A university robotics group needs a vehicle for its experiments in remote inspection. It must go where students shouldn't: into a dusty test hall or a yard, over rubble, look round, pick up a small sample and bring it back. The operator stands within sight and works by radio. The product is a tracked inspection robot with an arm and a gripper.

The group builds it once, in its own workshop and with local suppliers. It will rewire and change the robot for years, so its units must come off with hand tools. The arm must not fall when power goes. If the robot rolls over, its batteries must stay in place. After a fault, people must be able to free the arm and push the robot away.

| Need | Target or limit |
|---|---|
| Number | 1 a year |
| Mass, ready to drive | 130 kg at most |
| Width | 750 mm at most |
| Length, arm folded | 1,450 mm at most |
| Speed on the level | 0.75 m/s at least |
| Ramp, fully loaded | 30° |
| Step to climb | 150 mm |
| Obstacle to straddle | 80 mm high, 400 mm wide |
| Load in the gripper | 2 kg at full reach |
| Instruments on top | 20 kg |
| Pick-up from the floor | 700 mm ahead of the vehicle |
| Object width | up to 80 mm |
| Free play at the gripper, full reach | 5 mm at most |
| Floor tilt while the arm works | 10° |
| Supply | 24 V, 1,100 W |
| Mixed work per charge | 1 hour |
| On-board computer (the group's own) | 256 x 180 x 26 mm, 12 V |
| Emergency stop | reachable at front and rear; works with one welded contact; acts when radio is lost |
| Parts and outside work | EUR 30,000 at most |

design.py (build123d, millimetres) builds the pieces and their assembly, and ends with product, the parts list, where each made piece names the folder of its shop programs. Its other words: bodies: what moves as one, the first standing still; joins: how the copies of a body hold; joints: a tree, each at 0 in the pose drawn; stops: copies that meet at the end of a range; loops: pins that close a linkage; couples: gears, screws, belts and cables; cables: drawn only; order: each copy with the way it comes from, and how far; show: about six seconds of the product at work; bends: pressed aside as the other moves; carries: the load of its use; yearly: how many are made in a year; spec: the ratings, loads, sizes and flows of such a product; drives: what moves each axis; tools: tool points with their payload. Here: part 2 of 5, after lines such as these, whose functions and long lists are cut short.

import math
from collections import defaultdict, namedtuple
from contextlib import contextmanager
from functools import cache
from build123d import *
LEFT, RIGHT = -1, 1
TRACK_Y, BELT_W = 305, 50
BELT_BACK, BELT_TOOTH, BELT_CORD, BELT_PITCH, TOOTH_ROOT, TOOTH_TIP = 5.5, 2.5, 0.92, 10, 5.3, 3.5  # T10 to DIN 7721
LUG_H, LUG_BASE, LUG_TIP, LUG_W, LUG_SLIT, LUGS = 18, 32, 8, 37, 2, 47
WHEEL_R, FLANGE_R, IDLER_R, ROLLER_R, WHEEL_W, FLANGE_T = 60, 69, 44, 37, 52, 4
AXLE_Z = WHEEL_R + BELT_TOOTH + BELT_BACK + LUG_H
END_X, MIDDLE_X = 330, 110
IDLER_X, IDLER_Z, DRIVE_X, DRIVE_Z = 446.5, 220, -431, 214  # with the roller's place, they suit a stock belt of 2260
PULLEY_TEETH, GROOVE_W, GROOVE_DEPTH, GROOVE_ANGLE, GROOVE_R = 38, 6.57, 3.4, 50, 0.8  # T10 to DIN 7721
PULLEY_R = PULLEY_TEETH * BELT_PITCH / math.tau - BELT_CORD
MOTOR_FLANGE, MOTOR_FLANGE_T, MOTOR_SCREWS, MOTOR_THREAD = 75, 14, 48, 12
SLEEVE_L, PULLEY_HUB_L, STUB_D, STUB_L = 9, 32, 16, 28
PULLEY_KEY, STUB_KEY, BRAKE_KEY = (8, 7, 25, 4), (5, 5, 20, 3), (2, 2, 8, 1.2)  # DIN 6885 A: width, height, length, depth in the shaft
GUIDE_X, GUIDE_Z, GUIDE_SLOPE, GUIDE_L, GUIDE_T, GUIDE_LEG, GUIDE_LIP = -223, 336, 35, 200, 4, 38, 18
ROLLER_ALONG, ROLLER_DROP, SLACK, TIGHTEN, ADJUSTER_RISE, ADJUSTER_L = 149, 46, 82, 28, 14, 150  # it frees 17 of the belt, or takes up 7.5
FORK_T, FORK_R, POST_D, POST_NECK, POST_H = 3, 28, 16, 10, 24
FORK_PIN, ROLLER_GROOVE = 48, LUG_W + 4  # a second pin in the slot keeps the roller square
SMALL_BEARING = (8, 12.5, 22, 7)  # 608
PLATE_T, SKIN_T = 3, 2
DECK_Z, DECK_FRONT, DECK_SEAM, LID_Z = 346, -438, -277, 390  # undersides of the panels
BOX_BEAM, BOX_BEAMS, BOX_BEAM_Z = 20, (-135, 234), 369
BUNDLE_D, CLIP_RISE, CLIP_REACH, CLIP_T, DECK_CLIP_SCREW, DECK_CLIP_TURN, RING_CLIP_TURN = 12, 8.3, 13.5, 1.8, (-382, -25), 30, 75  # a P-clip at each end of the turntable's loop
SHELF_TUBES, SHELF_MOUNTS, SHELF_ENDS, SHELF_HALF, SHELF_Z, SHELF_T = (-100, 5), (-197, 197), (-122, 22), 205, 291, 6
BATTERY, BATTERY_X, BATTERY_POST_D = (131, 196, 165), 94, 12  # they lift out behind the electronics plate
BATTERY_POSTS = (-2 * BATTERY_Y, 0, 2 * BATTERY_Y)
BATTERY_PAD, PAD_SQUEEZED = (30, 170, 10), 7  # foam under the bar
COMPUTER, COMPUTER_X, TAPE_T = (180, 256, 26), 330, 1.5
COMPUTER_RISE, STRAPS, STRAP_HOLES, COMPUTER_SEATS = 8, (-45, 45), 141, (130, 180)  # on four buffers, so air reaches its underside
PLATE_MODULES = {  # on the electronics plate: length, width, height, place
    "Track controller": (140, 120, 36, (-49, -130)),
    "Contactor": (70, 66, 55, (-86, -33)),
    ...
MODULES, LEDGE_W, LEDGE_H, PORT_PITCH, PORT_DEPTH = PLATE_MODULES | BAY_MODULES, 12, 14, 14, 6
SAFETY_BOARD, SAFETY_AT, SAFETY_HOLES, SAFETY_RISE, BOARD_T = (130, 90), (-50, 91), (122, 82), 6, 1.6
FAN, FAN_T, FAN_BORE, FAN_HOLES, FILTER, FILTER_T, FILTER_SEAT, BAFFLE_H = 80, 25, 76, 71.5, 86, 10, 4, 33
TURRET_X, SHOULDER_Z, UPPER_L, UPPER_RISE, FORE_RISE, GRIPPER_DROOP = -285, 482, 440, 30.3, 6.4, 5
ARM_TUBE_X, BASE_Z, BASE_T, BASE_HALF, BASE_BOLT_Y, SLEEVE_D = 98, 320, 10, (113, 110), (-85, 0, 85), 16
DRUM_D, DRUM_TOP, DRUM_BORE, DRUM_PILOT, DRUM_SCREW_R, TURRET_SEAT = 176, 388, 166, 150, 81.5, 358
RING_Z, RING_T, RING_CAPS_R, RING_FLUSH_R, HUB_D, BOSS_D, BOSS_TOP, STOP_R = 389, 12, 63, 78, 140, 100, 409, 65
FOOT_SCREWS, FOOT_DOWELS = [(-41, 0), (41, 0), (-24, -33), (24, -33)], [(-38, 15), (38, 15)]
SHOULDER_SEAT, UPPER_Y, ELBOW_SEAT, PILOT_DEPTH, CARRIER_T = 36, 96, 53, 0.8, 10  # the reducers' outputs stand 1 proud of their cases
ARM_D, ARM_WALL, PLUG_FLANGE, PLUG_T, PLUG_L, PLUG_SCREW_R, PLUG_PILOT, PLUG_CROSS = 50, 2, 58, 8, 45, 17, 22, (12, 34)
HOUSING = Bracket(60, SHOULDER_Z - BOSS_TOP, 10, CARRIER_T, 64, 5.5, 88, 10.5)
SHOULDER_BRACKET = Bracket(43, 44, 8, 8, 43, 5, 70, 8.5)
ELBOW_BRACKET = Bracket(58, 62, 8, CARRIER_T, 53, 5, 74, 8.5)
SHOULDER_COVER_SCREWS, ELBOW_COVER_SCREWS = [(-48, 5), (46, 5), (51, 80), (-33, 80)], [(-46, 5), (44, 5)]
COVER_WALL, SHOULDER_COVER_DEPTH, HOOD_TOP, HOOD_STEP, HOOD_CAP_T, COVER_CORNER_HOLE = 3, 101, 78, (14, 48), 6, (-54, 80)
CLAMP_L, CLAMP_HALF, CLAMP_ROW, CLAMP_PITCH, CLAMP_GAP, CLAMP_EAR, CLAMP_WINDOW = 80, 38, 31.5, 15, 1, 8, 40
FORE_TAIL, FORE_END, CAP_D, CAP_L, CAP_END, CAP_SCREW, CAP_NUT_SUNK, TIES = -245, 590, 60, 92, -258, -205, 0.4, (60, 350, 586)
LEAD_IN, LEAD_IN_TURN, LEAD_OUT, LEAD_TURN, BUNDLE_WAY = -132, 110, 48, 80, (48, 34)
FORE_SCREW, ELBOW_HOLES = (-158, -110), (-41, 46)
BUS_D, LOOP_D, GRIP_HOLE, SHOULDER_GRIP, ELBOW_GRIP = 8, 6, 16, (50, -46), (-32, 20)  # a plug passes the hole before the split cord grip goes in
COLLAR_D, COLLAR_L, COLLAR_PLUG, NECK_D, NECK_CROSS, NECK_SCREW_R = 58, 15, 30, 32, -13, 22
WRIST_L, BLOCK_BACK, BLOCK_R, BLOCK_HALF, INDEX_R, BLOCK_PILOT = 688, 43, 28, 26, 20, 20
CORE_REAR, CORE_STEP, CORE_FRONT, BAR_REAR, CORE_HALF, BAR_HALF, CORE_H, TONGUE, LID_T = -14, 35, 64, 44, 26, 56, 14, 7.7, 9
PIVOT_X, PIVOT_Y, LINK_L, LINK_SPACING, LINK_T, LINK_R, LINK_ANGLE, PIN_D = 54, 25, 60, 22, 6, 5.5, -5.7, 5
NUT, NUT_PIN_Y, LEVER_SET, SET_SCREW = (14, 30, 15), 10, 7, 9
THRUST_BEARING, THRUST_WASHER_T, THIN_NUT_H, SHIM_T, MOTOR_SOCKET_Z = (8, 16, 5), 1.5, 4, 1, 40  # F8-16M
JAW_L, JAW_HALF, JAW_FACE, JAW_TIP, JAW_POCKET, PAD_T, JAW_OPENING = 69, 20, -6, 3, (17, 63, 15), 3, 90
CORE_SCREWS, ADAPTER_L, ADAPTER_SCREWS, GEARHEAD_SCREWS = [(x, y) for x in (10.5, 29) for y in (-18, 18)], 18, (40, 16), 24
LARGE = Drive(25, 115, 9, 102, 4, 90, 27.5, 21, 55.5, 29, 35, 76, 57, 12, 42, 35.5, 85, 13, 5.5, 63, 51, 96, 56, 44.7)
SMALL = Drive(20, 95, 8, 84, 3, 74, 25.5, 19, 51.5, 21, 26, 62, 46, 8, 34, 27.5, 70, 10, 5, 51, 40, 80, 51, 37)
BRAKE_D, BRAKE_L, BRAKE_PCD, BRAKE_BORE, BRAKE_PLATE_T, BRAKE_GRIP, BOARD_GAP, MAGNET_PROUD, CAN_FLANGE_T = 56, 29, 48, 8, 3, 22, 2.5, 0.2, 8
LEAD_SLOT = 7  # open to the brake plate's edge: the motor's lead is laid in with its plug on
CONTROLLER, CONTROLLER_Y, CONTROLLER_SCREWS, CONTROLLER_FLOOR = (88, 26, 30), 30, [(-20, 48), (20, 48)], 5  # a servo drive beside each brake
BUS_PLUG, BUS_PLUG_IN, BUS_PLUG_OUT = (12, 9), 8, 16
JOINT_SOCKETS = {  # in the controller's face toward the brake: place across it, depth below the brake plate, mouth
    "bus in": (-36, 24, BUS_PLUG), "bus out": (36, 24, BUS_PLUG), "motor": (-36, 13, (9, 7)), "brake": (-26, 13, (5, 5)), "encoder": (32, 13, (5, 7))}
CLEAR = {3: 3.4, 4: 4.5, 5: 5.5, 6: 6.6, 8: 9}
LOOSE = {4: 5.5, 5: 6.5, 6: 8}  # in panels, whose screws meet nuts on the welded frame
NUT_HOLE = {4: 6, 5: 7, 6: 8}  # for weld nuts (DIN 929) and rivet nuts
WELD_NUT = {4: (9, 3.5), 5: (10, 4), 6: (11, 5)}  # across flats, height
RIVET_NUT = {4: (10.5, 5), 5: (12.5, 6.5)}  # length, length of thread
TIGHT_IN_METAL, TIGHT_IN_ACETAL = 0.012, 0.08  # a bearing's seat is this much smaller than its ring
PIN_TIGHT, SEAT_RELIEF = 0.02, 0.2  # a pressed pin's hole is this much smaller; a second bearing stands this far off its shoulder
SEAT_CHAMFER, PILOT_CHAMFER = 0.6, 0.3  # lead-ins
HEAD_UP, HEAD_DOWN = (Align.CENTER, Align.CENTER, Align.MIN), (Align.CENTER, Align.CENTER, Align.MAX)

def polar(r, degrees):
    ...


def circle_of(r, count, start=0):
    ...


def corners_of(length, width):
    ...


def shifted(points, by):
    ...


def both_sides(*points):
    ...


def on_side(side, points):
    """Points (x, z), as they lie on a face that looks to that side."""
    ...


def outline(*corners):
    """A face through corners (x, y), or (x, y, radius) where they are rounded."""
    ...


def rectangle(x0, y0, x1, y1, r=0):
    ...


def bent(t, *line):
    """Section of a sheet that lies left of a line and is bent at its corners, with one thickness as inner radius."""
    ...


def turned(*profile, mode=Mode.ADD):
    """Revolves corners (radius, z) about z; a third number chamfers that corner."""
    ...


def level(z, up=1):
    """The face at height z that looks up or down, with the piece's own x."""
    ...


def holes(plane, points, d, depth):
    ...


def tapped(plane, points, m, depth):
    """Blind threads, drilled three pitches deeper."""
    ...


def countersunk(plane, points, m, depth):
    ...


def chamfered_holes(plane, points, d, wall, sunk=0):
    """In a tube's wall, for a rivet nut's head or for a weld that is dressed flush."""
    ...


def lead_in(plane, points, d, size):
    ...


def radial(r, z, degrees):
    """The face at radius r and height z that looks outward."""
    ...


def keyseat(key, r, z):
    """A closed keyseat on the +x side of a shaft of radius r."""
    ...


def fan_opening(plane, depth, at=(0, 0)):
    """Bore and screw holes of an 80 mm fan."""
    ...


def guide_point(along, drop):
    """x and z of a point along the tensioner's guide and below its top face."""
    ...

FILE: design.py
def make_adjuster_post():
    neck = GUIDE_T + 0.1
    with BuildPart() as post:
        turned((0, -neck), (POST_NECK / 2, -neck, 0.3), (POST_NECK / 2, 0.3), (POST_D / 2, 0.3), (POST_D / 2, POST_H, 1), (0, POST_H))
        tapped(level(-neck, -1), [(0, 0)], 6, 8.5)
        holes(radial(POST_D / 2, ADJUSTER_RISE, 0), [(0, 0)], 8, POST_D)
        holes(level(POST_H), [(0, 0)], 4, POST_H - ADJUSTER_RISE)  # for the screw that locks the adjuster
    return post.part


def make_tension_roller():
    half, seat, width, rim = BELT_W / 2, (SMALL_BEARING[2] - TIGHT_IN_ACETAL) / 2, SMALL_BEARING[3], ROLLER_GROOVE / 2
    with BuildPart() as roller:
        turned((seat, -half, 0.5), (ROLLER_R, -half, 1), (ROLLER_R, -rim), (16, -rim), (16, rim), (ROLLER_R, rim), (ROLLER_R, half, 1), (seat, half, 0.5),
               (seat, half - width - SEAT_RELIEF), (seat - 2, half - width - SEAT_RELIEF), (seat - 2, width - half), (seat, width - half))
    return roller.part


def make_roller_axle():
    end, shoulder, r = BELT_W / 2 + 0.8, BELT_W / 2 - SMALL_BEARING[3], SMALL_BEARING[0] / 2
    with BuildPart() as axle:
        turned((0, -end), (r, -end, 0.3), (r, -shoulder), (5.5, -shoulder), (5.5, shoulder), (r, shoulder), (r, end, 0.3), (0, end))
        for face in (level(end), level(-end, -1)):
            tapped(face, [(0, 0)], 5, 11)
    return axle.part


# ---------------------------------------------------------------- inside the hull
def make_battery_tray():
    half = BATTERY[0] / 2 + 2 * SKIN_T
    with BuildPart() as tray:
        extrude(Plane.XZ * bent(SKIN_T, (-half, 24), (-half, 0), (half, 0), (half, 24)), BATTERY_POSTS[-1] + 12, both=True)
        holes(level(SKIN_T), [(0, y) for y in BATTERY_POSTS], CLEAR[6], SKIN_T)
    return tray.part


BATTERY_POST_L = BATTERY[2] + PAD_SQUEEZED


def make_battery_post():
    with BuildPart() as post:
        Cylinder(BATTERY_POST_D / 2, BATTERY_POST_L, align=HEAD_UP)
        for face in (level(BATTERY_POST_L), level(0, -1)):
            tapped(face, [(0, 0)], 6, 15)
    return post.part


def make_battery_bar():
    with BuildPart() as bar:
        with BuildSketch():
            RectangleRounded(36, 2 * BATTERY_POSTS[-1] + 24, 5)
        extrude(amount=5)
        holes(level(5), [(0, y) for y in BATTERY_POSTS], CLEAR[6], 5)
    return bar.part


def make_computer_strap():
    half, high, end = COMPUTER[1] / 2 + 0.3, COMPUTER_RISE + COMPUTER[2] + TAPE_T, STRAP_HOLES + 7
    with BuildPart() as strap:
        extrude(Plane.XZ * bent(SKIN_T, (-end, 0), (-half, 0), (-half, high), (half, high), (half, 0), (end, 0)), 15, both=True)
        holes(level(SKIN_T), [(-STRAP_HOLES, 0), (STRAP_HOLES, 0)], LOOSE[4], SKIN_T)
    return strap.part


def module_holes(name):
    length, width, _, _ = MODULES[name]
    return corners_of(length - 11, width - 11)


def module_screws(modules):
    return [p for name, (*_, at) in modules.items() for p in shifted(module_holes(name), at)]


def make_electronics_plate():
    with BuildPart() as plate:
        extrude(rectangle(SHELF_ENDS[0], -SHELF_HALF, SHELF_ENDS[1], SHELF_HALF, 8), SHELF_T)
        top = level(SHELF_T)
        holes(top, [(x, y) for x in SHELF_TUBES for y in SHELF_MOUNTS], CLEAR[4], SHELF_T)
        holes(top, module_screws(PLATE_MODULES), 4, SHELF_T)
        holes(top, shifted(corners_of(*SAFETY_HOLES), SAFETY_AT), 3, SHELF_T)
        with BuildSketch():  # windows under the units
            for length, width, _, at in [*PLATE_MODULES.values(), (*SAFETY_BOARD, 0, SAFETY_AT)]:
                with Locations(at):
                    RectangleRounded(length - 24, width - 24, 5)
        extrude(amount=SHELF_T, mode=Mode.SUBTRACT)
    return plate.part


def make_fan_baffle():
    """It lies on the fan, and its wall turns the air across the computer."""
    t, half = SKIN_T, FILTER / 2
    with BuildPart() as baffle:
        extrude(Plane.XZ * bent(t, (-half - 7, BAFFLE_H), (-half - 7, 0), (half, 0)), half, both=True)
        fan_opening(level(t), t)
    return baffle.part


def make_safety_board():
    with BuildPart() as board:
        with BuildSketch():
            Rectangle(*SAFETY_BOARD)
        extrude(amount=BOARD_T)
        holes(level(BOARD_T), corners_of(*SAFETY_HOLES), 3.2, BOARD_T)
    return board.part


# ---------------------------------------------------------------- joint drives; z = 0 is the reducer's seat, and its output looks up
def input_end(drive):
    return drive.face + 1 - drive.length


def stack_top(drive):
    return -drive.depth - 7


def brake_face(drive):
    return -drive.can_end - BRAKE_PLATE_T


def brake_screws():
    return circle_of(BRAKE_PCD / 2, 3, 30)


def encoder_screws():
    return circle_of(BRAKE_PCD / 2, 3, 90)


def can_screws(drive):
    return [polar(drive.can_screw_r, a) for a in (30, 150, 210, 330)]


def motor_can(drive):
    flange, shoulder, end = -CARRIER_T - CAN_FLANGE_T, stack_top(drive) - drive.stack, -drive.can_end
    pilot, seat, winding = drive.body / 2 + 0.02, drive.stator / 2 + 0.025, drive.stator / 2 - 1.1
    with BuildPart() as can:
        turned((pilot, -CARRIER_T, 0.5), (drive.flange / 2, -CARRIER_T, 0.5), (drive.flange / 2, flange, 0.5), (drive.can_d / 2, flange), (drive.can_d / 2, end, 0.5), (winding, end),
               (winding, shoulder), (seat, shoulder), (seat, -drive.depth - 0.5, 0.5), (pilot, -drive.depth - 0.5))
        holes(level(-CARRIER_T), circle_of(drive.pcd / 2, 12), drive.screw, CAN_FLANGE_T)
        tapped(level(end, -1), can_screws(drive), 3, 6)
    return can.part


def rotor_shaft(drive):
    pilot, seat, top = input_end(drive), drive.rotor_bore / 2 - 0.015, stack_top(drive) + 2
    bottom, hub, tip = top - drive.stack - 4, brake_face(drive), brake_face(drive) - BRAKE_L - MAGNET_PROUD
    with BuildPart() as shaft:
        turned((0, pilot), (drive.in_d / 2 + 0.015, pilot), (drive.in_d / 2 + 0.015, top + 2.5, 0.5), (seat + 2.5, top + 2.5, 0.3), (seat + 2.5, top), (seat, top), (seat, bottom, 0.5),
               (6.5, bottom), (6.5, hub), (BRAKE_BORE / 2 - 0.01, hub), (BRAKE_BORE / 2 - 0.01, tip, 0.3), (0, tip))
        holes(level(tip, -1), [(0, 0)], 6.1, 2.5)  # the encoder's magnet
        holes(level(pilot), circle_of(drive.in_pcd / 2, 6), CLEAR[3], pilot - bottom)
        holes(level(pilot - 4), circle_of(drive.in_pcd / 2, 6), 6, pilot - 4 - bottom)
        keyseat(BRAKE_KEY, BRAKE_BORE / 2, hub - 6)
    return shaft.part


def lead_way(drive):
    return -(BRAKE_D / 2 + drive.can_d / 2) / 2 + 2, 0


def brake_plate(drive):
    with BuildPart() as plate:
        with BuildSketch():
            Circle(drive.can_d / 2)
            add(rectangle(-BRAKE_D / 2, 0, BRAKE_D / 2, CONTROLLER_Y + CONTROLLER[1], 4))  # this ear carries and cools the controller
            Circle(8, mode=Mode.SUBTRACT)
            add(rectangle(-drive.can_d, -LEAD_SLOT / 2, lead_way(drive)[0] + LEAD_SLOT / 2, LEAD_SLOT / 2, LEAD_SLOT / 2), mode=Mode.SUBTRACT)
        extrude(amount=BRAKE_PLATE_T)
        top = level(BRAKE_PLATE_T)
        holes(top, can_screws(drive), CLEAR[3], BRAKE_PLATE_T)
        holes(top, brake_screws() + CONTROLLER_SCREWS, 3, BRAKE_PLATE_T)
    return plate.part


def make_large_motor_can():
    return motor_can(LARGE)


def make_small_motor_can():
    return motor_can(SMALL)


def make_large_rotor_shaft():
    return rotor_shaft(LARGE)


def make_small_rotor_shaft():
    return rotor_shaft(SMALL)


def make_large_brake_plate():
    return brake_plate(LARGE)


def make_small_brake_plate():
    return brake_plate(SMALL)


ENCODER_OUTLINE = [(-27, -18), (-14, -39), (14, -39), (27, -18), (27, 5), (8, 30), (-8, 30), (-27, 5)]
ENCODER_PLUG = (0, -33)


def make_encoder_board():
    with BuildPart() as board:
        extrude(outline(*ENCODER_OUTLINE), BOARD_T)
        holes(level(BOARD_T), encoder_screws(), 3.2, BOARD_T)
    return board.part


def reducer_seat(drive, face):
    """A carrier's bore and screw circle for a reducer."""
    holes(face, [(0, 0)], drive.body + 0.03, CARRIER_T)
    lead_in(face, [(0, 0)], drive.body + 0.03, SEAT_CHAMFER)
    holes(face, circle_of(drive.pcd / 2, 12), CLEAR[drive.screw], CARRIER_T)


def output_seat(drive, face, depth, start=0):
    """A link's pilot and screw circle for a reducer's output."""
    holes(face, [(0, 0)], drive.out_d + 0.05, PILOT_DEPTH)
    lead_in(face, [(0, 0)], drive.out_d + 0.05, PILOT_CHAMFER)
    holes(face, [(0, 0)], drive.shaft + 4, depth)
    holes(face, circle_of(drive.out_pcd / 2, drive.out_n, start), CLEAR[4], depth)


# ---------------------------------------------------------------- turntable; z as on the robot
def make_base_plate():
    with BuildPart() as plate:
        with BuildSketch():
            RectangleRounded(2 * BASE_HALF[0], 2 * BASE_HALF[1], 12)
            Circle(DRUM_PILOT / 2 + 0.2, mode=Mode.SUBTRACT)
        extrude(amount=BASE_T)
        holes(level(BASE_T), circle_of(DRUM_SCREW_R, 8, 22.5), CLEAR[6], BASE_T)
        holes(level(BASE_T), [(x, y) for x in (-ARM_TUBE_X, ARM_TUBE_X) for y in BASE_BOLT_Y], CLEAR[8], BASE_T)
    return plate.part


def make_drum():
    foot, web, skirt = BASE_Z + BASE_T - TURRET_SEAT, -CARRIER_T, DRUM_PILOT / 2 - 3
    with BuildPart() as drum:
        turned((LARGE.body / 2 + 0.015, 0, 0.5), (DRUM_BORE / 2, 0), (DRUM_BORE / 2, DRUM_TOP - TURRET_SEAT, 0.5), (DRUM_D / 2, DRUM_TOP - TURRET_SEAT, 0.5), (DRUM_D / 2, foot, 0.5), (DRUM_PILOT / 2, foot),
               (DRUM_PILOT / 2, foot - 3, 0.5), (skirt, foot - 3), (skirt, web), (LARGE.body / 2 + 0.015, web))
        holes(level(0), circle_of(LARGE.pcd / 2, 12), CLEAR[4], CARRIER_T)
        holes(level(0), [(-STOP_R, 0)], 10 - PIN_TIGHT, CARRIER_T)  # stop pin
        tapped(level(foot, -1), circle_of(DRUM_SCREW_R, 8, 22.5), 6, 13)
    return drum.part


def make_turntable_hub():
    """z = 0 is the reducer's output face."""
    flange, top = RING_Z - TURRET_SEAT - LARGE.face, BOSS_TOP - TURRET_SEAT - LARGE.face
    with BuildPart() as hub:
        turned((0, -PILOT_DEPTH), (HUB_D / 2, -PILOT_DEPTH, 0.5), (HUB_D / 2, flange, 0.5), (BOSS_D / 2 - 0.05, flange), (BOSS_D / 2 - 0.05, top, 0.5), (0, top))
        output_seat(LARGE, level(-PILOT_DEPTH, -1), top + PILOT_DEPTH)
        holes(level(top), circle_of(LARGE.out_pcd / 2, LARGE.out_n), 8, top - 15)
        holes(level(flange), circle_of(RING_CAPS_R, 12, 15), 5, flange + PILOT_DEPTH)
        holes(level(flange), [(STOP_R, 0)], 6 - PIN_TIGHT, flange + PILOT_DEPTH)  # stop pin
        tapped(level(top), FOOT_SCREWS, 6, 13)
        holes(level(top), FOOT_DOWELS, 5 - PIN_TIGHT, 11)
    return hub.part


def make_turntable_ring():
    with BuildPart() as ring:
        turned((BOSS_D / 2, 0, 0.5), (DRUM_D / 2, 0, 0.5), (DRUM_D / 2, RING_T, 1), (BOSS_D / 2, RING_T, 0.5))
        holes(level(RING_T), circle_of(RING_CAPS_R, 12, 15), CLEAR[5], RING_T)
        countersunk(level(RING_T), circle_of(RING_FLUSH_R, 12), 4, RING_T)
    return ring.part


def make_labyrinth_ring():
    with BuildPart() as ring:
        turned((HUB_D / 2 + 1, -10), (DRUM_BORE / 2 - 0.4, -10, 1), (DRUM_BORE / 2 - 0.4, 0), (HUB_D / 2 + 1, 0))
        holes(level(0), circle_of(RING_FLUSH_R, 12), 4, 10)
    return ring.part


# ---------------------------------------------------------------- angle brackets: the plate lies on z = 0, the foot at +x
BRACKET_SEAT = Plane((0, 0, 0), (0, -1, 0), (0, 0, -1))  # a reducer's frame on the plate, with the controller away from the foot


def angle_bracket(b, wall_outline):
    """Plate, foot and two side walls; wall_outline (x, z) closes each wall from the plate's free end to the foot."""
    extrude(Plane.XZ * outline((b.foot, 0), (-b.back, 0), *wall_outline, (b.foot, b.depth)), b.half, both=True)
    inside, foot = b.half - b.wall, b.foot - b.foot_t
    extrude(level(b.plate_t) * outline((-b.back - 1, -inside), (foot, -inside, b.corner), (foot, inside, b.corner), (-b.back - 1, inside)), b.depth, mode=Mode.SUBTRACT)


def gusseted_bracket(b, tube_z):
    """An angle bracket with windowed gussets, whose foot takes an arm tube's plug."""
    foot = b.foot - b.foot_t
    angle_bracket(b, [(-b.back, b.plate_t), (8 - b.back, b.plate_t, 4), (foot - b.corner, b.depth)])
    slope = (b.depth - b.plate_t) / (foot - b.corner + b.back - 8)
    low, rear, margin = b.plate_t + 6, foot - b.corner - 1, 7 * math.hypot(1, slope)
    window = outline((8 - b.back + (6 + margin) / slope, low, 4), (rear, low, 4), (rear, b.depth - slope - margin, 4))
    extrude(Plane.XZ * window, b.half, both=True, mode=Mode.SUBTRACT)
    face = Plane((b.foot, 0, tube_z), (0, 1, 0), (1, 0, 0))
    holes(face, [(0, 0)], PLUG_PILOT, b.foot_t)
    holes(face, circle_of(PLUG_SCREW_R, 6), CLEAR[5], b.foot_t)


def cover_threads(b, points):
    for side in (LEFT, RIGHT):
        for x, z in points:
            face = Plane((x, side * b.half, z), (1, 0, 0), (0, side, 0))
            if z < b.plate_t:
                tapped(face, [(0, 0)], 3, 7)
            else:
                holes(face, [(0, 0)], 3, b.wall)


def make_shoulder_housing():
    b = HOUSING
    with BuildPart() as housing:
        angle_bracket(b, [(-b.back, 22), (16 - b.back, 30, 7), (16 - b.back, 46, 7), (-b.back, 54), (-b.back, 62), (-30, b.depth)])
        holes(Plane.XZ.offset(b.half), [(8, 44)], 52, 2 * b.half)
        holes(Plane.XZ.offset(b.wall + 3 - b.half), [BUNDLE_WAY], 18, b.wall + 3)
        reducer_seat(LARGE, BRACKET_SEAT)
        holes(level(b.plate_t), [SHOULDER_GRIP], GRIP_HOLE, b.plate_t)
        foot = Plane((b.foot, 0, SHOULDER_SEAT), (0, 1, 0), (1, 0, 0))
        holes(foot, [(x, -y) for x, y in FOOT_SCREWS], CLEAR[6], b.foot_t)
        holes(foot, [(x, -y) for x, y in FOOT_DOWELS], 5.1, b.foot_t)
        cover_threads(b, SHOULDER_COVER_SCREWS)
    return housing.part


SHOULDER_BRACKET_Y = SHOULDER_SEAT + LARGE.face - PILOT_DEPTH


def make_shoulder_bracket():
    b = SHOULDER_BRACKET
    with BuildPart() as bracket:
        gusseted_bracket(b, UPPER_Y - SHOULDER_BRACKET_Y)
        output_seat(LARGE, level(0, -1), b.plate_t)
    return bracket.part


def make_elbow_bracket():
    b = ELBOW_BRACKET
    with BuildPart() as bracket:
        gusseted_bracket(b, UPPER_Y - ELBOW_SEAT)
        reducer_seat(SMALL, BRACKET_SEAT)
        holes(level(b.plate_t), both_sides(ELBOW_HOLES), CLEAR[3], b.plate_t)
        holes(Plane.YZ.offset(b.foot), [ELBOW_GRIP], GRIP_HOLE, b.foot_t + 1)
        cover_threads(b, ELBOW_COVER_SCREWS)
    return bracket.part


def hood_plan(grow):
    """The raised part of the shoulder cover, seen from above: along its outer face and its rear wall."""
    half, face = HOUSING.half - 4 + grow, SHOULDER_COVER_DEPTH + 2 + grow
    return outline((-half, HOOD_STEP[1] - grow, 4), (HOOD_STEP[0] - grow, HOOD_STEP[1] - grow, 4), (HOOD_STEP[0] - grow, 12 - grow, 4), (half, 12 - grow, 4), (half, face, 4), (-half, face, 4))


def make_shoulder_cover():
    """In the housing's frame: -x is up, and z points to the robot's left."""
    b, wall, depth = HOUSING, COVER_WALL, SHOULDER_COVER_DEPTH
    inside, top, bottom, hood = b.half + 0.1, -b.back - 1 - wall, b.foot - 8, b.half - 4
    with BuildPart() as cover:
        extrude(outline((top, -inside - wall, 4), (bottom, -inside - wall), (bottom, inside + wall), (top, inside + wall, 4)), depth)
        extrude(Plane.YZ.offset(-HOOD_TOP) * hood_plan(0), HOOD_TOP - 36)
        extrude(outline((top + wall, -inside, 1), (bottom + 1, -inside), (bottom + 1, inside), (top + wall, inside, 1)), depth - wall, mode=Mode.SUBTRACT)
        extrude(Plane.YZ.offset(wall - HOOD_TOP) * hood_plan(-5), HOOD_TOP + top + 1, mode=Mode.SUBTRACT)
        extrude(level(depth) * rectangle(-33, 3 - hood, bottom - 6, hood - 3, 2), -0.8, mode=Mode.SUBTRACT)  # sunk field
        extrude(level(depth - wall) * rectangle(bottom - 11, -6, bottom + 1, 6), wall, mode=Mode.SUBTRACT)  # drain notch
        extrude(level(depth - wall) * rectangle(-36, -7, -32, 7), wall, mode=Mode.SUBTRACT)  # vent under the hood
        extrude(Plane.XZ.offset(-inside) * rectangle(bottom - 28, 12, bottom + 5, 58, 3), -wall, mode=Mode.SUBTRACT)  # the cables' way in
        holes(Plane.XZ.offset(inside + wall), SHOULDER_COVER_SCREWS, CLEAR[3], 2 * (inside + wall))
        holes(Plane.XZ.offset(-inside), [COVER_CORNER_HOLE], CLEAR[3], wall)
    return cover.part


def make_shoulder_cap():
    """A dark cap on the hood, with a tongue that hangs down the rear wall; in the housing's frame."""
    hood, out, t = HOUSING.half - 4, HOUSING.half + 0.2 + COVER_WALL, HOOD_CAP_T
    with BuildPart() as cap:
        extrude(Plane.YZ.offset(-HOOD_TOP) * hood_plan(1), -t)
        fillet(cap.edges().group_by(Axis.X)[0], 3.5)
        flap = outline((-HOOD_TOP - t, hood - 4), (-HOOD_TOP - t, hood + 5, 6), (-68, out + 3, 6), (-42, out + 3), (-42, out), (-66, out), (-HOOD_TOP, hood + 1), (-HOOD_TOP, hood - 4))
        tongue = extrude(level(18) * flap, 40, mode=Mode.PRIVATE)
        add(tongue & extrude(Plane.XZ * outline((-90, 18), (-42, 22, 14), (-42, 54, 14), (-90, 58)), -out - 5, mode=Mode.PRIVATE))
    return cap.part


def make_elbow_cover():
    """In the elbow bracket's frame."""
    b, wall = ELBOW_BRACKET, COVER_WALL
    inside, end, low, deep, band, rise = b.half + 0.1, -b.back - 0.5 - wall, -3, 88, 42, 9
    with BuildPart() as cover:
        extrude(level(low) * outline((end, -inside - wall, 3), (b.foot, -inside - wall), (b.foot, inside + wall), (end, inside + wall, 3)), deep - low)
        extrude(level(low + 2) * outline((end - rise, -band, 3), (b.foot, -band), (b.foot, band), (end - rise, band, 3)), deep + rise - low - 2)
        extrude(level(low) * rectangle(end + wall, -inside, b.foot - wall, inside), deep - wall - low, mode=Mode.SUBTRACT)
        extrude(level(low + 2 + wall) * rectangle(end + wall - rise, wall - band, b.foot - wall, band - wall), deep + rise - low - 2 - 2 * wall, mode=Mode.SUBTRACT)
        extrude(level(low) * rectangle(b.foot - wall, -inside, b.foot, inside), b.depth + 0.5 - low, mode=Mode.SUBTRACT)  # the bracket's foot closes this side
        holes(Plane.XZ.offset(inside + wall), ELBOW_COVER_SCREWS, CLEAR[3], 2 * (inside + wall))
    return cover.part


# ---------------------------------------------------------------- arm tubes; z runs along them
UPPER_START = SHOULDER_BRACKET.foot + PLUG_T
UPPER_TUBE_L = UPPER_L - ELBOW_BRACKET.foot - PLUG_T - UPPER_START
PLUG_ANGLES, NECK_ANGLES = (30, 150, 270), (90, 210, 330)


def make_tube_plug():
    """z = 0 is the tube's end."""
    r = ARM_D / 2 - ARM_WALL - 0.1
    with BuildPart() as plug:
        turned((8, -PLUG_T - 4, 0.5), (PLUG_PILOT / 2 - 0.03, -PLUG_T - 4, 0.5), (PLUG_PILOT / 2 - 0.03, -PLUG_T), (PLUG_FLANGE / 2, -PLUG_T, 0.5), (PLUG_FLANGE / 2, 0, 0.5), (r, 0), (r, PLUG_L, 1), (8, PLUG_L, 1))
        tapped(level(-PLUG_T, -1), circle_of(PLUG_SCREW_R, 6), 5, 14)
        for a in PLUG_ANGLES:
            for z in PLUG_CROSS:
                holes(radial(r, z, a), [(0, 0)], 5, r - 6)
    return plug.part


def make_upper_arm_tube():
    with BuildPart() as tube:
        Cylinder(ARM_D / 2, UPPER_TUBE_L, align=HEAD_UP)
        Hole(ARM_D / 2 - ARM_WALL)
        for a in PLUG_ANGLES:
            for z in (*PLUG_CROSS, *(UPPER_TUBE_L - z for z in PLUG_CROSS)):
                holes(radial(ARM_D / 2, z, a), [(0, 0)], CLEAR[5], 2 * ARM_WALL)
    return tube.part

def make_forearm_tube():
    """z = 0 is at the elbow, and x points up."""
    with BuildPart() as tube:
        with Locations((0, 0, FORE_TAIL)):
            Cylinder(ARM_D / 2, FORE_END - FORE_TAIL, align=HEAD_UP)
        Hole(ARM_D / 2 - ARM_WALL)
        for a in NECK_ANGLES:
            holes(radial(ARM_D / 2, FORE_END + NECK_CROSS, a + 180), [(0, 0)], CLEAR[5], 2 * ARM_WALL)
        chamfered_holes(radial(ARM_D / 2, CAP_SCREW, 180), [(0, 0)], NUT_HOLE[4], 2 * ARM_WALL, CAP_NUT_SUNK)
        holes(radial(ARM_D / 2, LEAD_IN, LEAD_IN_TURN), [(0, 0)], GRIP_HOLE, 2 * ARM_WALL)
        holes(radial(ARM_D / 2, *FORE_SCREW), [(0, 0)], 3, 2 * ARM_WALL)
        holes(radial(ARM_D / 2, LEAD_OUT, LEAD_TURN), [(0, 0)], 12, 2 * ARM_WALL)
        holes(radial(ARM_D / 2, -64, -40), [(0, 0)], 6, 2 * ARM_WALL)
    return tube.part


def make_tail_cap():
    floor = FORE_TAIL - CAP_END
    with BuildPart() as cap:
        revolve(Plane.XZ * outline((0, 0), (CAP_D / 2, 0, 6), (CAP_D / 2, CAP_L), (ARM_D / 2 + 0.6, CAP_L), (ARM_D / 2 + 0.1, CAP_L - 0.5), (ARM_D / 2 + 0.1, floor), (0, floor)), Axis.Z)
        holes(radial(CAP_D / 2, CAP_SCREW - CAP_END, 180), [(0, 0)], CLEAR[4], 8)
    return cap.part


CLAMP_RISE = ELBOW_SEAT - SMALL.face
CLAMP_SCREWS = both_sides(*[(k * CLAMP_PITCH, CLAMP_ROW) for k in range(-2, 3)])


def make_clamp_base():
    """z = 0 is the reducer's output face, and the forearm runs along x."""
    top = CLAMP_RISE - CLAMP_GAP / 2
    with BuildPart() as base:
        extrude(level(-PILOT_DEPTH) * rectangle(-CLAMP_L / 2, -CLAMP_HALF, CLAMP_L / 2, CLAMP_HALF), top + PILOT_DEPTH)
        holes(Plane.YZ.offset(CLAMP_L / 2), [(0, CLAMP_RISE)], ARM_D, CLAMP_L)
        output_seat(SMALL, level(-PILOT_DEPTH, -1), top + PILOT_DEPTH, 22.5)
        holes(level(top), circle_of(SMALL.out_pcd / 2, SMALL.out_n, 22.5), 8, top - 5)
        tapped(level(top), CLAMP_SCREWS, 4, 13)
    return base.part


def make_clamp_cap():
    """z = 0 is the forearm's axis."""
    low, ear, waist, crown = CLAMP_GAP / 2, CLAMP_GAP / 2 + CLAMP_EAR, 27.5, 31
    with BuildPart() as cap:
        half = [(CLAMP_HALF, low), (CLAMP_HALF, ear), (waist, ear), (waist, 16), (12.5, crown)]
        extrude(Plane.YZ * outline(*half, *[(-y, z) for y, z in half[::-1]]), CLAMP_L / 2, both=True)
        holes(Plane.YZ.offset(CLAMP_L / 2), [(0, 0)], ARM_D, CLAMP_L)
        holes(level(crown), [(0, 0)], CLAMP_WINDOW, crown)
        holes(level(ear), CLAMP_SCREWS, CLEAR[4], ear)
    return cap.part


def make_wrist_collar():
    """z = 0 is the tube's end."""
    r = ARM_D / 2 - ARM_WALL - 0.1
    with BuildPart() as collar:
        turned((NECK_D / 2, -COLLAR_PLUG, 0.5), (r, -COLLAR_PLUG, 1), (r, 0), (COLLAR_D / 2, 0, 1), (COLLAR_D / 2, COLLAR_L, 1), (NECK_D / 2, COLLAR_L, 0.5))
        for a in NECK_ANGLES:
            holes(radial(r, NECK_CROSS, a + 180), [(0, 0)], CLEAR[5], 10)
    return collar.part


NECK_L = WRIST_L - BLOCK_BACK - FORE_END


def make_wrist_neck():
    """z = 0 is the tube's end."""
    r = NECK_D / 2 - 0.03
    with BuildPart() as neck:
        turned((8, 2 - COLLAR_PLUG), (r, 2 - COLLAR_PLUG, 1), (r, COLLAR_L), (r + 1.5, COLLAR_L), (r + 1.5, NECK_L - 6), (27, NECK_L - 6, 0.5), (27, NECK_L, 0.5), (BLOCK_PILOT / 2 - 0.03, NECK_L),
               (BLOCK_PILOT / 2 - 0.03, NECK_L + 2, 0.3), (8, NECK_L + 2))
        holes(level(NECK_L), circle_of(NECK_SCREW_R, 6), CLEAR[4], 6)
        for a in NECK_ANGLES:
            holes(radial(r, NECK_CROSS, a + 180), [(0, 0)], 5, 10)
    return neck.part


def make_wrist_block():
    """x points forward along the forearm, y up, and z to the gripper."""
    with BuildPart() as block:
        extrude(outline((-BLOCK_BACK, -BLOCK_R), (BLOCK_R, -BLOCK_R, BLOCK_R), (BLOCK_R, BLOCK_R, BLOCK_R), (-BLOCK_BACK, BLOCK_R)), BLOCK_HALF, both=True)
        turned((0, BLOCK_HALF), (BLOCK_PILOT / 2 - 0.03, BLOCK_HALF), (BLOCK_PILOT / 2 - 0.03, BLOCK_HALF + 2, PILOT_CHAMFER), (0, BLOCK_HALF + 2))
        near, far = level(-BLOCK_HALF, -1), level(BLOCK_HALF + 2)
        holes(near, [(0, 0)], 25, 12)
        holes(far, [(0, 0)], CLEAR[6], 2 * BLOCK_HALF)
        holes(near, circle_of(INDEX_R, 8, GRIPPER_DROOP), 7.5, 22)  # the gripper can be set at any of these holes
        holes(far, circle_of(INDEX_R, 8, -GRIPPER_DROOP), CLEAR[4], 2 * BLOCK_HALF)
        back = Plane((-BLOCK_BACK, 0, 0), (0, 1, 0), (-1, 0, 0))
        holes(back, [(0, 0)], BLOCK_PILOT, 3)
        lead_in(back, [(0, 0)], BLOCK_PILOT, PILOT_CHAMFER)
        tapped(back, circle_of(NECK_SCREW_R, 6), 4, 11.5)
    return block.part


# ---------------------------------------------------------------- gripper; x points forward, z up, and the wrist block lies at +y
PIVOTS = both_sides((PIVOT_X, PIVOT_Y), (PIVOT_X, PIVOT_Y + LINK_SPACING))
SCREW_BEARING_X = CORE_REAR + 2
THRUST_Z = SMALL_BEARING[3] + SHIM_T + THIN_NUT_H  # from the rear face of the screw's bearing


def nut_place(link_angle):
    return PIVOT_X + (PIVOT_Y - NUT_PIN_Y) / math.tan(math.radians(90 + LEVER_SET - link_angle))


def link_angle(opening):
    return math.degrees(math.asin((opening / 2 + PAD_T - JAW_FACE - PIVOT_Y) / LINK_L))


LEAD_SCREW_L = round(nut_place(link_angle(JAW_OPENING + 1)) + NUT[0] / 2 - SCREW_BEARING_X, 1)  # its end washer stops the nut before the pins reach the slots' ends


def gripper_plan():
    half = [(CORE_REAR, CORE_HALF), (BAR_REAR, CORE_HALF, 5), (BAR_REAR, BAR_HALF, 2), (CORE_FRONT, BAR_HALF, 2)]
    return outline(*half, *[(c[0], -c[1], *c[2:]) for c in half[::-1]])


def make_gripper_core():
    with BuildPart() as core:
        extrude(gripper_plan(), CORE_H, both=True)
        for up in (1, -1):  # the links swing here
            extrude(level(up * TONGUE, up) * rectangle(CORE_STEP, -BAR_HALF, CORE_FRONT, BAR_HALF), CORE_H, mode=Mode.SUBTRACT)
            tapped(level(up * CORE_H, up), CORE_SCREWS, 4, 9)
        way = NUT[1] / 2 + 0.1
        extrude(outline((CORE_STEP, -way, 4.2), (CORE_FRONT + 1, -way), (CORE_FRONT + 1, way), (CORE_STEP, way, 4.2)), CORE_H, both=True, mode=Mode.SUBTRACT)
        holes(level(TONGUE), PIVOTS, PIN_D + 0.1, 2 * TONGUE)
        rear = Plane((CORE_REAR, 0, 0), (0, 1, 0), (-1, 0, 0))
        holes(rear, [(0, 0)], SMALL_BEARING[2] - TIGHT_IN_METAL, 2 + SMALL_BEARING[3] + SEAT_RELIEF)  # the thrust bearing alone takes the grip's pull
        lead_in(rear, [(0, 0)], SMALL_BEARING[2] - TIGHT_IN_METAL, SEAT_CHAMFER)
        holes(rear, [(0, 0)], THRUST_BEARING[1] + 0.25, 2 + THRUST_Z + THRUST_BEARING[2])
        holes(rear, [(0, 0)], CLEAR[8], CORE_STEP - CORE_REAR)
        tapped(rear, corners_of(*ADAPTER_SCREWS), 4, 8.5)
        side = Plane((0, CORE_HALF, 0), (1, 0, 0), (0, 1, 0))
        holes(side, [(0, 0)], BLOCK_PILOT, 2.5)
        lead_in(side, [(0, 0)], BLOCK_PILOT, PILOT_CHAMFER)
        tapped(side, [(0, 0)], 6, 11.5)
        tapped(side, [(INDEX_R, 0)], 4, 11.5)
    return core.part


def make_gripper_plate():
    with BuildPart() as plate:
        extrude(gripper_plan(), LID_T)
        holes(level(LID_T), PIVOTS, PIN_D + 0.1, LID_T)
        countersunk(level(LID_T), CORE_SCREWS, 4, LID_T)
    return plate.part


def make_motor_adapter():
    """z = 0 lies on the core's rear face, and z points to the motor."""
    with BuildPart() as adapter:
        extrude(rectangle(-25, -15.5, 25, 15.5, 3), ADAPTER_L)
        Cylinder(SMALL_BEARING[2] / 2 - 0.05, 2, align=HEAD_DOWN)
        top = level(ADAPTER_L)
        holes(top, [(0, 0)], 17, ADAPTER_L + 2)
        holes(top, corners_of(*ADAPTER_SCREWS), CLEAR[4], ADAPTER_L)
        tapped(top, corners_of(GEARHEAD_SCREWS, GEARHEAD_SCREWS), 3, 7)
        holes(Plane.XZ.offset(15.5), [(0, SET_SCREW)], 5, 10)  # key way to the set screw
    return adapter.part


def make_lead_screw():
    """z = 0 is the bearing's rear face."""
    r, end = SMALL_BEARING[0] / 2, LEAD_SCREW_L
    with BuildPart() as screw:
        turned((0, -17), (6, -17, 0.3), (6, 0), (r, 0), (r, end, 0.9), (0, end))
        holes(level(-17, -1), [(0, 0)], 6, 13)
        tapped(level(end), [(0, 0)], 4, 10)
        holes(radial(6, -2 - SET_SCREW, 0), [(0, 0)], 3, 6)
    return screw.part


def make_lead_nut():
    with BuildPart() as nut:
        with BuildSketch():
            RectangleRounded(NUT[0], NUT[1], 2)
        extrude(amount=NUT[2] / 2, both=True)
        holes(level(NUT[2] / 2), both_sides((0, NUT_PIN_Y)), 4 - PIN_TIGHT, NUT[2])
        holes(Plane.YZ.offset(NUT[0] / 2), [(0, 0)], 8, NUT[0])
    return nut.part


def link_eyes():
    eyes = [(0, 0), (LINK_L, 0)]
    holes(level(LINK_T / 2), eyes, PIN_D - PIN_TIGHT, LINK_T)
    for up in (1, -1):
        lead_in(level(up * LINK_T / 2, up), eyes, PIN_D - PIN_TIGHT, PILOT_CHAMFER)


def make_idle_link():
    with BuildPart() as link:
        extrude(rectangle(-LINK_R, -LINK_R, LINK_L + LINK_R, LINK_R, LINK_R), LINK_T / 2, both=True)
        link_eyes()
    return link.part


def make_drive_link():
    lever, reach = Rot(0, 0, -90 - LEVER_SET), PIVOT_Y - NUT_PIN_Y
    with BuildPart() as link:
        extrude(rectangle(-LINK_R, -LINK_R, LINK_L + LINK_R, LINK_R, LINK_R), LINK_T / 2, both=True)
        extrude(lever * rectangle(-LINK_R, -LINK_R, reach + 1.5 + LINK_R, LINK_R, LINK_R), LINK_T / 2, both=True)
        fillet(link.edges().filter_by(Axis.Z).sort_by_distance((LINK_R, -LINK_R, 0))[0], 3.2)
        extrude(lever * rectangle(reach - 2.5, -2.05, reach + 3.7, 2.05, 2.05), LINK_T / 2, both=True, mode=Mode.SUBTRACT)
        link_eyes()
    return link.part


def jaw_plan():
    return outline((-7, JAW_FACE), (JAW_L, JAW_FACE), (JAW_L, JAW_TIP), (12, LINK_SPACING + 7), (-7, LINK_SPACING + 7))


def make_jaw():
    """The inner pin is z, and y points away from the other jaw."""
    start, end, half = JAW_POCKET
    with BuildPart() as jaw:
        extrude(jaw_plan(), JAW_HALF, both=True)
        for up in (1, -1):
            extrude(level(up * TONGUE, up) * rectangle(-8, -40, 9, 40), CORE_H - TONGUE, mode=Mode.SUBTRACT)
        extrude(Plane.XZ.offset(-JAW_FACE - 4) * rectangle(start, -half, end, half, 4.2), -40, mode=Mode.SUBTRACT)
        holes(level(JAW_HALF), [(0, 0), (0, LINK_SPACING)], PIN_D + 0.1, 2 * JAW_HALF)
    return jaw.part


def make_jaw_insert():
    start, end, half = JAW_POCKET
    with BuildPart() as insert:
        extrude(Plane.XZ.offset(-JAW_FACE - 4) * rectangle(start + 0.2, 0.2 - half, end - 0.2, half - 0.2, 4.2), -40)
        extrude(jaw_plan(), JAW_HALF, both=True, mode=Mode.INTERSECT)
        extrude(rectangle(start, LINK_SPACING + 3, end, 40), JAW_HALF, both=True, mode=Mode.SUBTRACT)
    return insert.part


def make_jaw_pad():
    with BuildPart() as pad:
        with BuildSketch():
            RectangleRounded(JAW_L - 13, 2 * JAW_HALF - 2, 2)
        extrude(amount=PAD_T)
    return pad.part


# ---------------------------------------------------------------- bought: the tracks
def belt_wheels():
    """What the belt wraps, in turn: centre (x, z) and radius of the lands between its teeth; the roller runs on its back."""
    return [((DRIVE_X, DRIVE_Z), PULLEY_R + 0.03), ((-END_X, AXLE_Z), WHEEL_R + BELT_TOOTH), ((END_X, AXLE_Z), WHEEL_R + BELT_TOOTH),
            ((IDLER_X, IDLER_Z), IDLER_R + BELT_TOOTH), (guide_point(ROLLER_ALONG, ROLLER_DROP), -ROLLER_R - BELT_BACK)]


@cache
def belt_runs():
    """Arcs and straights along the cords: centre, radius, heading at the start, angle turned, length."""
    wheels = [(Vector(*c), r + BELT_CORD) for c, r in belt_wheels()]
    pairs = list(zip(wheels, wheels[1:] + wheels[:1]))
    headings = [math.atan2((b - a).Y, (b - a).X) + math.asin((ra - rb) / (b - a).length) for (a, ra), (b, rb) in pairs]
    runs = []
    for k, ((a, ra), (b, rb)) in enumerate(pairs):
        turn = (headings[k] - headings[k - 1] + math.pi) % math.tau - math.pi
        runs += [(a, ra, headings[k - 1], turn, ra * turn), (a, ra, headings[k], 0, math.sqrt((b - a).length ** 2 - (ra - rb) ** 2))]
    return runs


def belt_length():
    return sum(run[-1] for run in belt_runs())


def belt_point(s, out):
    """The point s along the cords, and out from the lands."""
    s %= belt_length()
    for centre, r, heading, turn, length in belt_runs():
        if s <= length + 1e-9:
            break
        s -= length
    heading += turn * s / length
    p = centre + Vector(math.sin(heading), -math.cos(heading)) * (r - BELT_CORD + out) + Vector(math.cos(heading), math.sin(heading)) * (0 if turn else s)
    return p.X, p.Y


def pulley_phase():
    """The angle, from +x toward +z, of a pulley tooth that stands between two teeth of the belt."""
    _, _, heading, turn, _ = belt_runs()[0]
    return math.degrees(heading + turn / 2) - 90 + 180 / PULLEY_TEETH


def make_track():
    length, mesh, back, s = belt_length(), belt_runs()[0][-1] / 2, [], 0
    for *_, turn, run in belt_runs():
        ends = [belt_point(s + run * f, BELT_BACK) for f in (0, 0.5, 1)]
        back.append(Edge.make_three_point_arc(*ends) if turn else Edge.make_line(ends[0], ends[2]))
        s += run
    count = round(length / BELT_PITCH)
    tooth = (-TOOTH_ROOT / 2, 0), (-TOOTH_TIP / 2, -BELT_TOOTH), (TOOTH_TIP / 2, -BELT_TOOTH), (TOOTH_ROOT / 2, 0)
    teeth = [belt_point(mesh + k * length / count + along, out) for k in range(count) for along, out in tooth]
    shape = [(f * LUG_BASE / 2, BELT_BACK - 1) for f in (-1, -0.5, 0, 0.5, 1)] + [(LUG_TIP / 2, BELT_BACK + LUG_H - 0.1), (-LUG_TIP / 2, BELT_BACK + LUG_H - 0.1)]
    lugs = [outline(*[belt_point(k * length / LUGS + along, out) for along, out in shape]) for k in range(LUGS)]
    with BuildPart() as track:
        extrude(Face(Wire(back), [Wire.make_polygon(teeth)]), BELT_W / 2, both=True)
        extrude([level(z) * lug for lug in lugs for z in (-LUG_W / 2, LUG_SLIT / 2)], (LUG_W - LUG_SLIT) / 2)
    return track.part


# ---------------------------------------------------------------- bought: standard parts
def hexagon(across, z=0):
    return level(z) * outline(*circle_of(across / math.sqrt(3), 6))


def shank(m, length):
    return [(0, -length), (m / 2, -length, 0.12 * m)]


def make_cap_screw(m, length):  # ISO 4762
    head, key = {3: (5.5, 2.5), 4: (7, 3), 5: (8.5, 4), 6: (10, 5), 8: (13, 6)}[m]
    with BuildPart() as screw:
        turned(*shank(m, length), (m / 2, 0), (head / 2, 0), (head / 2, m, 0.1 * m), (0, m))
        extrude(hexagon(key, m), -0.55 * m, mode=Mode.SUBTRACT)
    return screw.part


def make_button_screw(m, length):  # ISO 7380
    head, key = {3: (5.7, 2), 4: (7.6, 2.5), 5: (9.5, 3), 6: (10.5, 4)}[m]
    with BuildPart() as screw:
        turned(*shank(m, length), (m / 2, 0), (head / 2, 0), (head / 2, 0.1 * m), (0.4 * head, 0.36 * m), (0.24 * head, 0.55 * m), (0, 0.55 * m))
        extrude(hexagon(key, 0.55 * m), -0.35 * m, mode=Mode.SUBTRACT)
    return screw.part


def make_flush_screw(m, length):  # ISO 10642
    with BuildPart() as screw:
        turned(*shank(m, length), (m / 2, -0.62 * m), (1.12 * m, 0), (0, 0))
        extrude(hexagon({3: 2, 4: 2.5}[m]), -0.45 * m, mode=Mode.SUBTRACT)
    return screw.part


def make_hex_bolt(m, length):  # ISO 4017
    across, high = {6: (10, 4), 8: (13, 5.3)}[m]
    with BuildPart() as bolt:
        turned(*shank(m, length), (m / 2, 0), (0, 0))
        extrude(hexagon(across), high)
    return bolt.part


def make_set_screw(m, length):  # ISO 4026
    with BuildPart() as screw:
        turned(*shank(m, length), (m / 2, 0), (0, 0))
        extrude(hexagon(m / 2), -0.4 * length, mode=Mode.SUBTRACT)
    return screw.part


def make_locking_screw():  # M4 x 6, with a nylon tip
    with BuildPart() as screw:
        turned((0, 0), (1, 0, 0.15), (1, 1), (2, 1, 0.4), (2, 6, 0.4), (0, 6))
        extrude(hexagon(2, 6), -2.5, mode=Mode.SUBTRACT)
    return screw.part


def make_stud(m, length):  # DIN 976
    with BuildPart() as stud:
        turned(*shank(m, length), (m / 2, 0), (0, 0))
    return stud.part


def make_nut(m, across, high, collar=0):  # ISO 4032 or 4035, or ISO 10511 with a collar
    with BuildPart() as nut:
        extrude(hexagon(across), high)
        if collar:
            Cylinder(0.46 * across, high + collar, align=HEAD_UP)
        Hole(m / 2)
    return nut.part


def make_weld_nut(m):  # DIN 929
    across, high = WELD_NUT[m]
    with BuildPart() as nut:
        extrude(hexagon(across), high)
        Cylinder(NUT_HOLE[m] / 2 - 0.15, 0.6, align=HEAD_DOWN)
        Hole(m / 2)
    return nut.part


def make_rivet_nut(m):
    """Countersunk, and drawn before its neck is folded."""
    r, (length, threaded) = NUT_HOLE[m] / 2, RIVET_NUT[m]
    with BuildPart() as nut:
        turned((m / 2 + 0.3, 0), (r + 1, 0), (r, -1), (r, -length, 0.4), (m / 2, -length), (m / 2, threaded - length), (m / 2 + 0.3, threaded - length))
    return nut.part


def make_ring(bore, outside, high):
    """Washers, shims, spacers, seals and the rings of bearings."""
    with BuildPart() as ring:
        Cylinder(outside / 2, high, align=HEAD_UP)
        Hole(bore / 2)
    return ring.part


def make_inner_ring(bearing):
    return make_ring(bearing[0], bearing[1], bearing[3])


def make_outer_ring(bearing):
    return make_ring(bearing[1] + 0.5, bearing[2], bearing[3])


def make_pin(d, length):
    """Dowel pins and disc magnets."""
    with BuildPart() as pin:
        turned((0, 0), (d / 2, 0, 0.3), (d / 2, length, 0.3), (0, length))
    return pin.part


def make_key(key):  # DIN 6885 A
    with BuildPart() as bar:
        with BuildSketch():
            SlotOverall(key[2], key[0])
        extrude(amount=key[1])
    return bar.part


def make_deck_grommet():
    with BuildPart() as grommet:
        turned((7.5, 2), (12.5, 2, 0.8), (12.5, 0), (10, 0), (10, -SKIN_T), (12.5, -SKIN_T), (12.5, -SKIN_T - 2, 0.8), (7.5, -SKIN_T - 2))
    return grommet.part


def make_cable_bush(hole, bore):
    r = hole / 2
    with BuildPart() as bush:
        turned((bore / 2, 1.5, 0.6), (r + 1.5, 1.5, 0.6), (r + 1.5, 0), (r - 0.05, 0), (r - 0.05, -6, 0.6), (bore / 2, -6))
    return bush.part


def make_shaft_seal():
    with BuildPart() as seal:
        turned((16.5, 7), (23.5, 7, 0.5), (23.5, 0, 0.5), (21.3, 0), (21.3, 5), (17.5, 5), (17.5, 0.4), (16.5, 0.4), (15, 2), (16.5, 5))
    return seal.part


def make_rubber_mount():
    with BuildPart() as mount:
        turned(*shank(4, 10), (2, 0), (7.5, 0), (7.5, 15), (2, 15), (2, 8.5), (0, 8.5))
    return mount.part


def make_cable_tie():
    """Round the forearm and the lead on top of it."""
    r = ARM_D / 2
    with BuildPart() as tie:
        for grow, mode in ((1.3, Mode.ADD), (0, Mode.SUBTRACT)):
            with BuildSketch() as loop:
                Circle(r + grow)
                with Locations((r + 2.2, 0)):
                    Circle(2.6 + grow)
            extrude(loop.sketch, 2.4, both=True, mode=mode)
        with Locations((0, r + 2.6)):
            Box(6, 4.6, 7)
    return tie.part


def make_foam_strip(size):
    with BuildPart() as strip:
        Box(*size, align=HEAD_UP)
    return strip.part


LID_BUFFER_H, DECK_BUFFER_H = LID_Z - BOX_BEAM_Z - BOX_BEAM / 2, DECK_Z - BASE_Z - BASE_T


def make_buffer(d, height):
    with BuildPart() as buffer:
        turned((0, 0), (d / 2, 0), (0.42 * d, -height), (0, -height))
    return buffer.part


def make_p_clip():
    """Its band and lining, closed; the bundle runs along y."""
    with BuildPart() as clip:
        with BuildSketch(Plane.XZ):
            with Locations((0, CLIP_RISE)):
                Circle(CLIP_RISE + 0.8)
        extrude(amount=7.2, both=True)
        split(bisect_by=Plane.XY)
        extrude(outline((0, -6), (CLIP_REACH + 6, -6, 4.8), (CLIP_REACH + 6, 6, 4.8), (0, 6)), CLIP_T)
        holes(Plane.XZ.offset(7.2), [(0, CLIP_RISE)], BUNDLE_D, 14.4)
        holes(level(CLIP_T), [(CLIP_REACH, 0)], 5.3, CLIP_T)
    return clip.part


def make_cable_gland():
    with BuildPart() as gland:
        turned((0, -8), (6, -8, 0.6), (6, 5.5), (8.35, 5.5), (8.35, 16), (6, 22), (0, 22))
        extrude(hexagon(15), 3.5)
        Hole(3.2)
    return gland.part


def make_tape(length, width):
    with BuildPart() as tape:
        with BuildSketch():
            RectangleRounded(length, width, 1)
        extrude(amount=TAPE_T)
    return tape.part


# ---------------------------------------------------------------- bought: drives
def make_reducer_housing(drive):
    with BuildPart() as case:
        turned((drive.shaft / 2 + 0.45, -drive.depth), (drive.body / 2, -drive.depth, 0.8), (drive.body / 2, 0), (drive.flange / 2, 0), (drive.flange / 2, drive.flange_t), (drive.body / 2, drive.flange_t),
               (drive.body / 2, drive.face - 1, 0.8), (drive.out_d / 2 + 0.45, drive.face - 1), (drive.out_d / 2 + 0.45, 2), (drive.shaft / 2 + 0.45, 2))
        holes(level(drive.flange_t), circle_of(drive.pcd / 2, 12), drive.screw + 0.5, drive.flange_t)
    return case.part


def make_reducer_output(drive):
    with BuildPart() as disc:
        turned((drive.shaft / 2 + 0.45, 2.3), (drive.out_d / 2, 2.3, 0.5), (drive.out_d / 2, drive.face, 0.2), (drive.shaft / 2 + 0.45, drive.face))
        holes(level(drive.face), circle_of(drive.out_pcd / 2, drive.out_n), 4, 6)
    return disc.part


def make_reducer_input(drive):
    low, collar = input_end(drive), -drive.depth - 0.4
    with BuildPart() as shaft:
        turned((drive.bore / 2, low), (drive.in_d / 2, low), (drive.in_d / 2, collar), (drive.shaft / 2, collar), (drive.shaft / 2, drive.face + 1, 0.5), (drive.bore / 2, drive.face + 1))
        holes(level(low, -1), circle_of(drive.in_pcd / 2, 6), 3, 4.5)
    return shaft.part


def make_stator(drive):
    """z = 0 is the stack's upper face."""
    with BuildPart() as stack:
        Cylinder(drive.stator / 2, drive.stack, align=HEAD_DOWN)
        Hole(drive.gap_d / 2)
        with PolarLocations(drive.gap_d / 2, 18):
            Box(2.4, 1.2, drive.stack, align=HEAD_DOWN, mode=Mode.SUBTRACT)
    return stack.part


def make_windings(drive):
    outer, inner = drive.stator / 2 - 2.2, drive.gap_d / 2 + 1.3
    with BuildPart() as windings:
        for face, end in ((0, drive.winding), (-drive.stack, -drive.stack - drive.winding)):
            turned((inner, face), (outer, face), (outer, end, 1.5), (inner, end, 1.5))
    return windings.part


def make_rotor(drive):
    with BuildPart() as rotor:
        with Locations((0, 0, 2)):
            Cylinder(drive.gap_d / 2 - 0.6, drive.stack + 4, align=HEAD_DOWN)
            with PolarLocations(drive.gap_d / 2 - 0.6, 20):
                Box(5, 0.5, drive.stack + 4, align=HEAD_DOWN, mode=Mode.SUBTRACT)
        Hole(drive.rotor_bore / 2)
    return rotor.part


def make_brake_body():
    """It hangs below its mounting face, z = 0."""
    with BuildPart() as body:
        turned((7.5, -5), (BRAKE_D / 2 - 0.5, -5), (BRAKE_D / 2 - 0.5, -8), (BRAKE_D / 2, -8), (BRAKE_D / 2, -BRAKE_L, 0.5), (17, -BRAKE_L), (17, 0.8 - BRAKE_L), (7.5, 0.8 - BRAKE_L))
        with Locations(*brake_screws()):
            Cylinder(2.75, 6, align=HEAD_DOWN)
        holes(level(0), brake_screws(), 3.2, BRAKE_L)
        holes(level(-BRAKE_GRIP), brake_screws(), 6, BRAKE_L)
        holes(level(6 - BRAKE_L), encoder_screws(), 3, 6)
    return body.part


def make_brake_disc():
    with BuildPart() as disc:
        turned((BRAKE_BORE / 2, 0), (20, 0), (20, -5), (7, -5), (7, -10), (BRAKE_BORE / 2, -10))
        extrude(rectangle(0, -BRAKE_KEY[0] / 2, BRAKE_BORE / 2 + 1, BRAKE_KEY[0] / 2), -10, mode=Mode.SUBTRACT)
    return disc.part


def keyed(width, height):
    """Section of a plug or its socket; two cut corners key it."""
    x, y, cut = width / 2, height / 2, height / 4
    return outline((-x, -y, 1), (x, -y, 1), (x, y - cut), (x - cut, y), (cut - x, y), (-x, y - cut))


def joint_socket(name):
    """A socket's mouth; z = 0 is the brake plate's underside."""
    x, depth, _ = JOINT_SOCKETS[name]
    return Plane((x, CONTROLLER_Y, -depth), (1, 0, 0), (0, -1, 0))


def make_joint_controller():
    length, width, height = CONTROLLER
    with BuildPart() as controller:
        extrude(rectangle(-length / 2, CONTROLLER_Y, length / 2, CONTROLLER_Y + width, 1.5), -height)
        holes(level(-height, -1), on_side(RIGHT, CONTROLLER_SCREWS), 7, height - CONTROLLER_FLOOR)
        holes(level(0), CONTROLLER_SCREWS, CLEAR[3], height)
        for name, (*_, mouth) in JOINT_SOCKETS.items():
            extrude(joint_socket(name) * keyed(*mouth), -BUS_PLUG_IN, mode=Mode.SUBTRACT)
    return controller.part


def make_bus_plug():
    with BuildPart() as plug:
        extrude(level(-BUS_PLUG_IN) * keyed(*BUS_PLUG), BUS_PLUG_IN + BUS_PLUG_OUT)
        chamfer(plug.edges().group_by(Axis.Z)[0], 0.5)
    return plug.part


def make_gripper_plug():
    with BuildPart() as plug:
        extrude(keyed(6, 5), 5, both=True)
    return plug.part


def make_track_motor():
    """Gearbox, motor, brake and encoder in a row, below the flange at z = 0."""
    with BuildPart() as motor:
        turned((15.3, 2), (23.45, 2, 0.5), (23.45, 0), (37.5, 0), (37.5, -72, 1), (32, -72), (32, -166, 1), (29, -166), (29, -194, 1), (24, -194), (24, -204, 2), (0, -204), (0, -32.3), (17.3, -32.3), (17.3, -25.7), (15.3, -25.7))
        extrude(Face(rectangle(-MOTOR_FLANGE / 2, -MOTOR_FLANGE / 2, MOTOR_FLANGE / 2, MOTOR_FLANGE / 2, 6.5).outer_wire(), [Wire.make_circle(20)]), -MOTOR_FLANGE_T)
        holes(level(0), corners_of(MOTOR_SCREWS, MOTOR_SCREWS), 6, MOTOR_THREAD)
        with Locations((35, 0, -150)):
            Box(14, 22, 26)  # plug
    return motor.part


def make_track_motor_output():
    with BuildPart() as sleeve:
        turned((STUB_D / 2, 2, 0.5), (15, 2, 0.5), (15, -26), (17, -26), (17, -32), (0, -32), (0, -STUB_L - 1), (STUB_D / 2, -STUB_L - 1))
        extrude(level(2) * rectangle(0, -STUB_KEY[0] / 2, STUB_D / 2 + 2.3, STUB_KEY[0] / 2), -STUB_L - 2, mode=Mode.SUBTRACT)
    return sleeve.part


MOTOR_SOCKET = radial(12.5, MOTOR_SOCKET_Z, 270)


def make_gripper_motor():
    """z points rearward from its flange."""
    with BuildPart() as motor:
        turned((3.2, -2), (8.47, -2, 0.3), (8.47, 0), (13, 0), (13, 36, 0.3), (12.5, 36), (12.5, 88, 2), (0, 88), (0, 6.2), (3.2, 6.2))
        extrude(Face(rectangle(-15.5, -15.5, 15.5, 15.5, 3).outer_wire(), [Wire.make_circle(10)]), 3)
        holes(level(3), corners_of(GEARHEAD_SCREWS, GEARHEAD_SCREWS), CLEAR[3], 3)
        extrude(MOTOR_SOCKET * keyed(6, 5), -5, mode=Mode.SUBTRACT)
    return motor.part
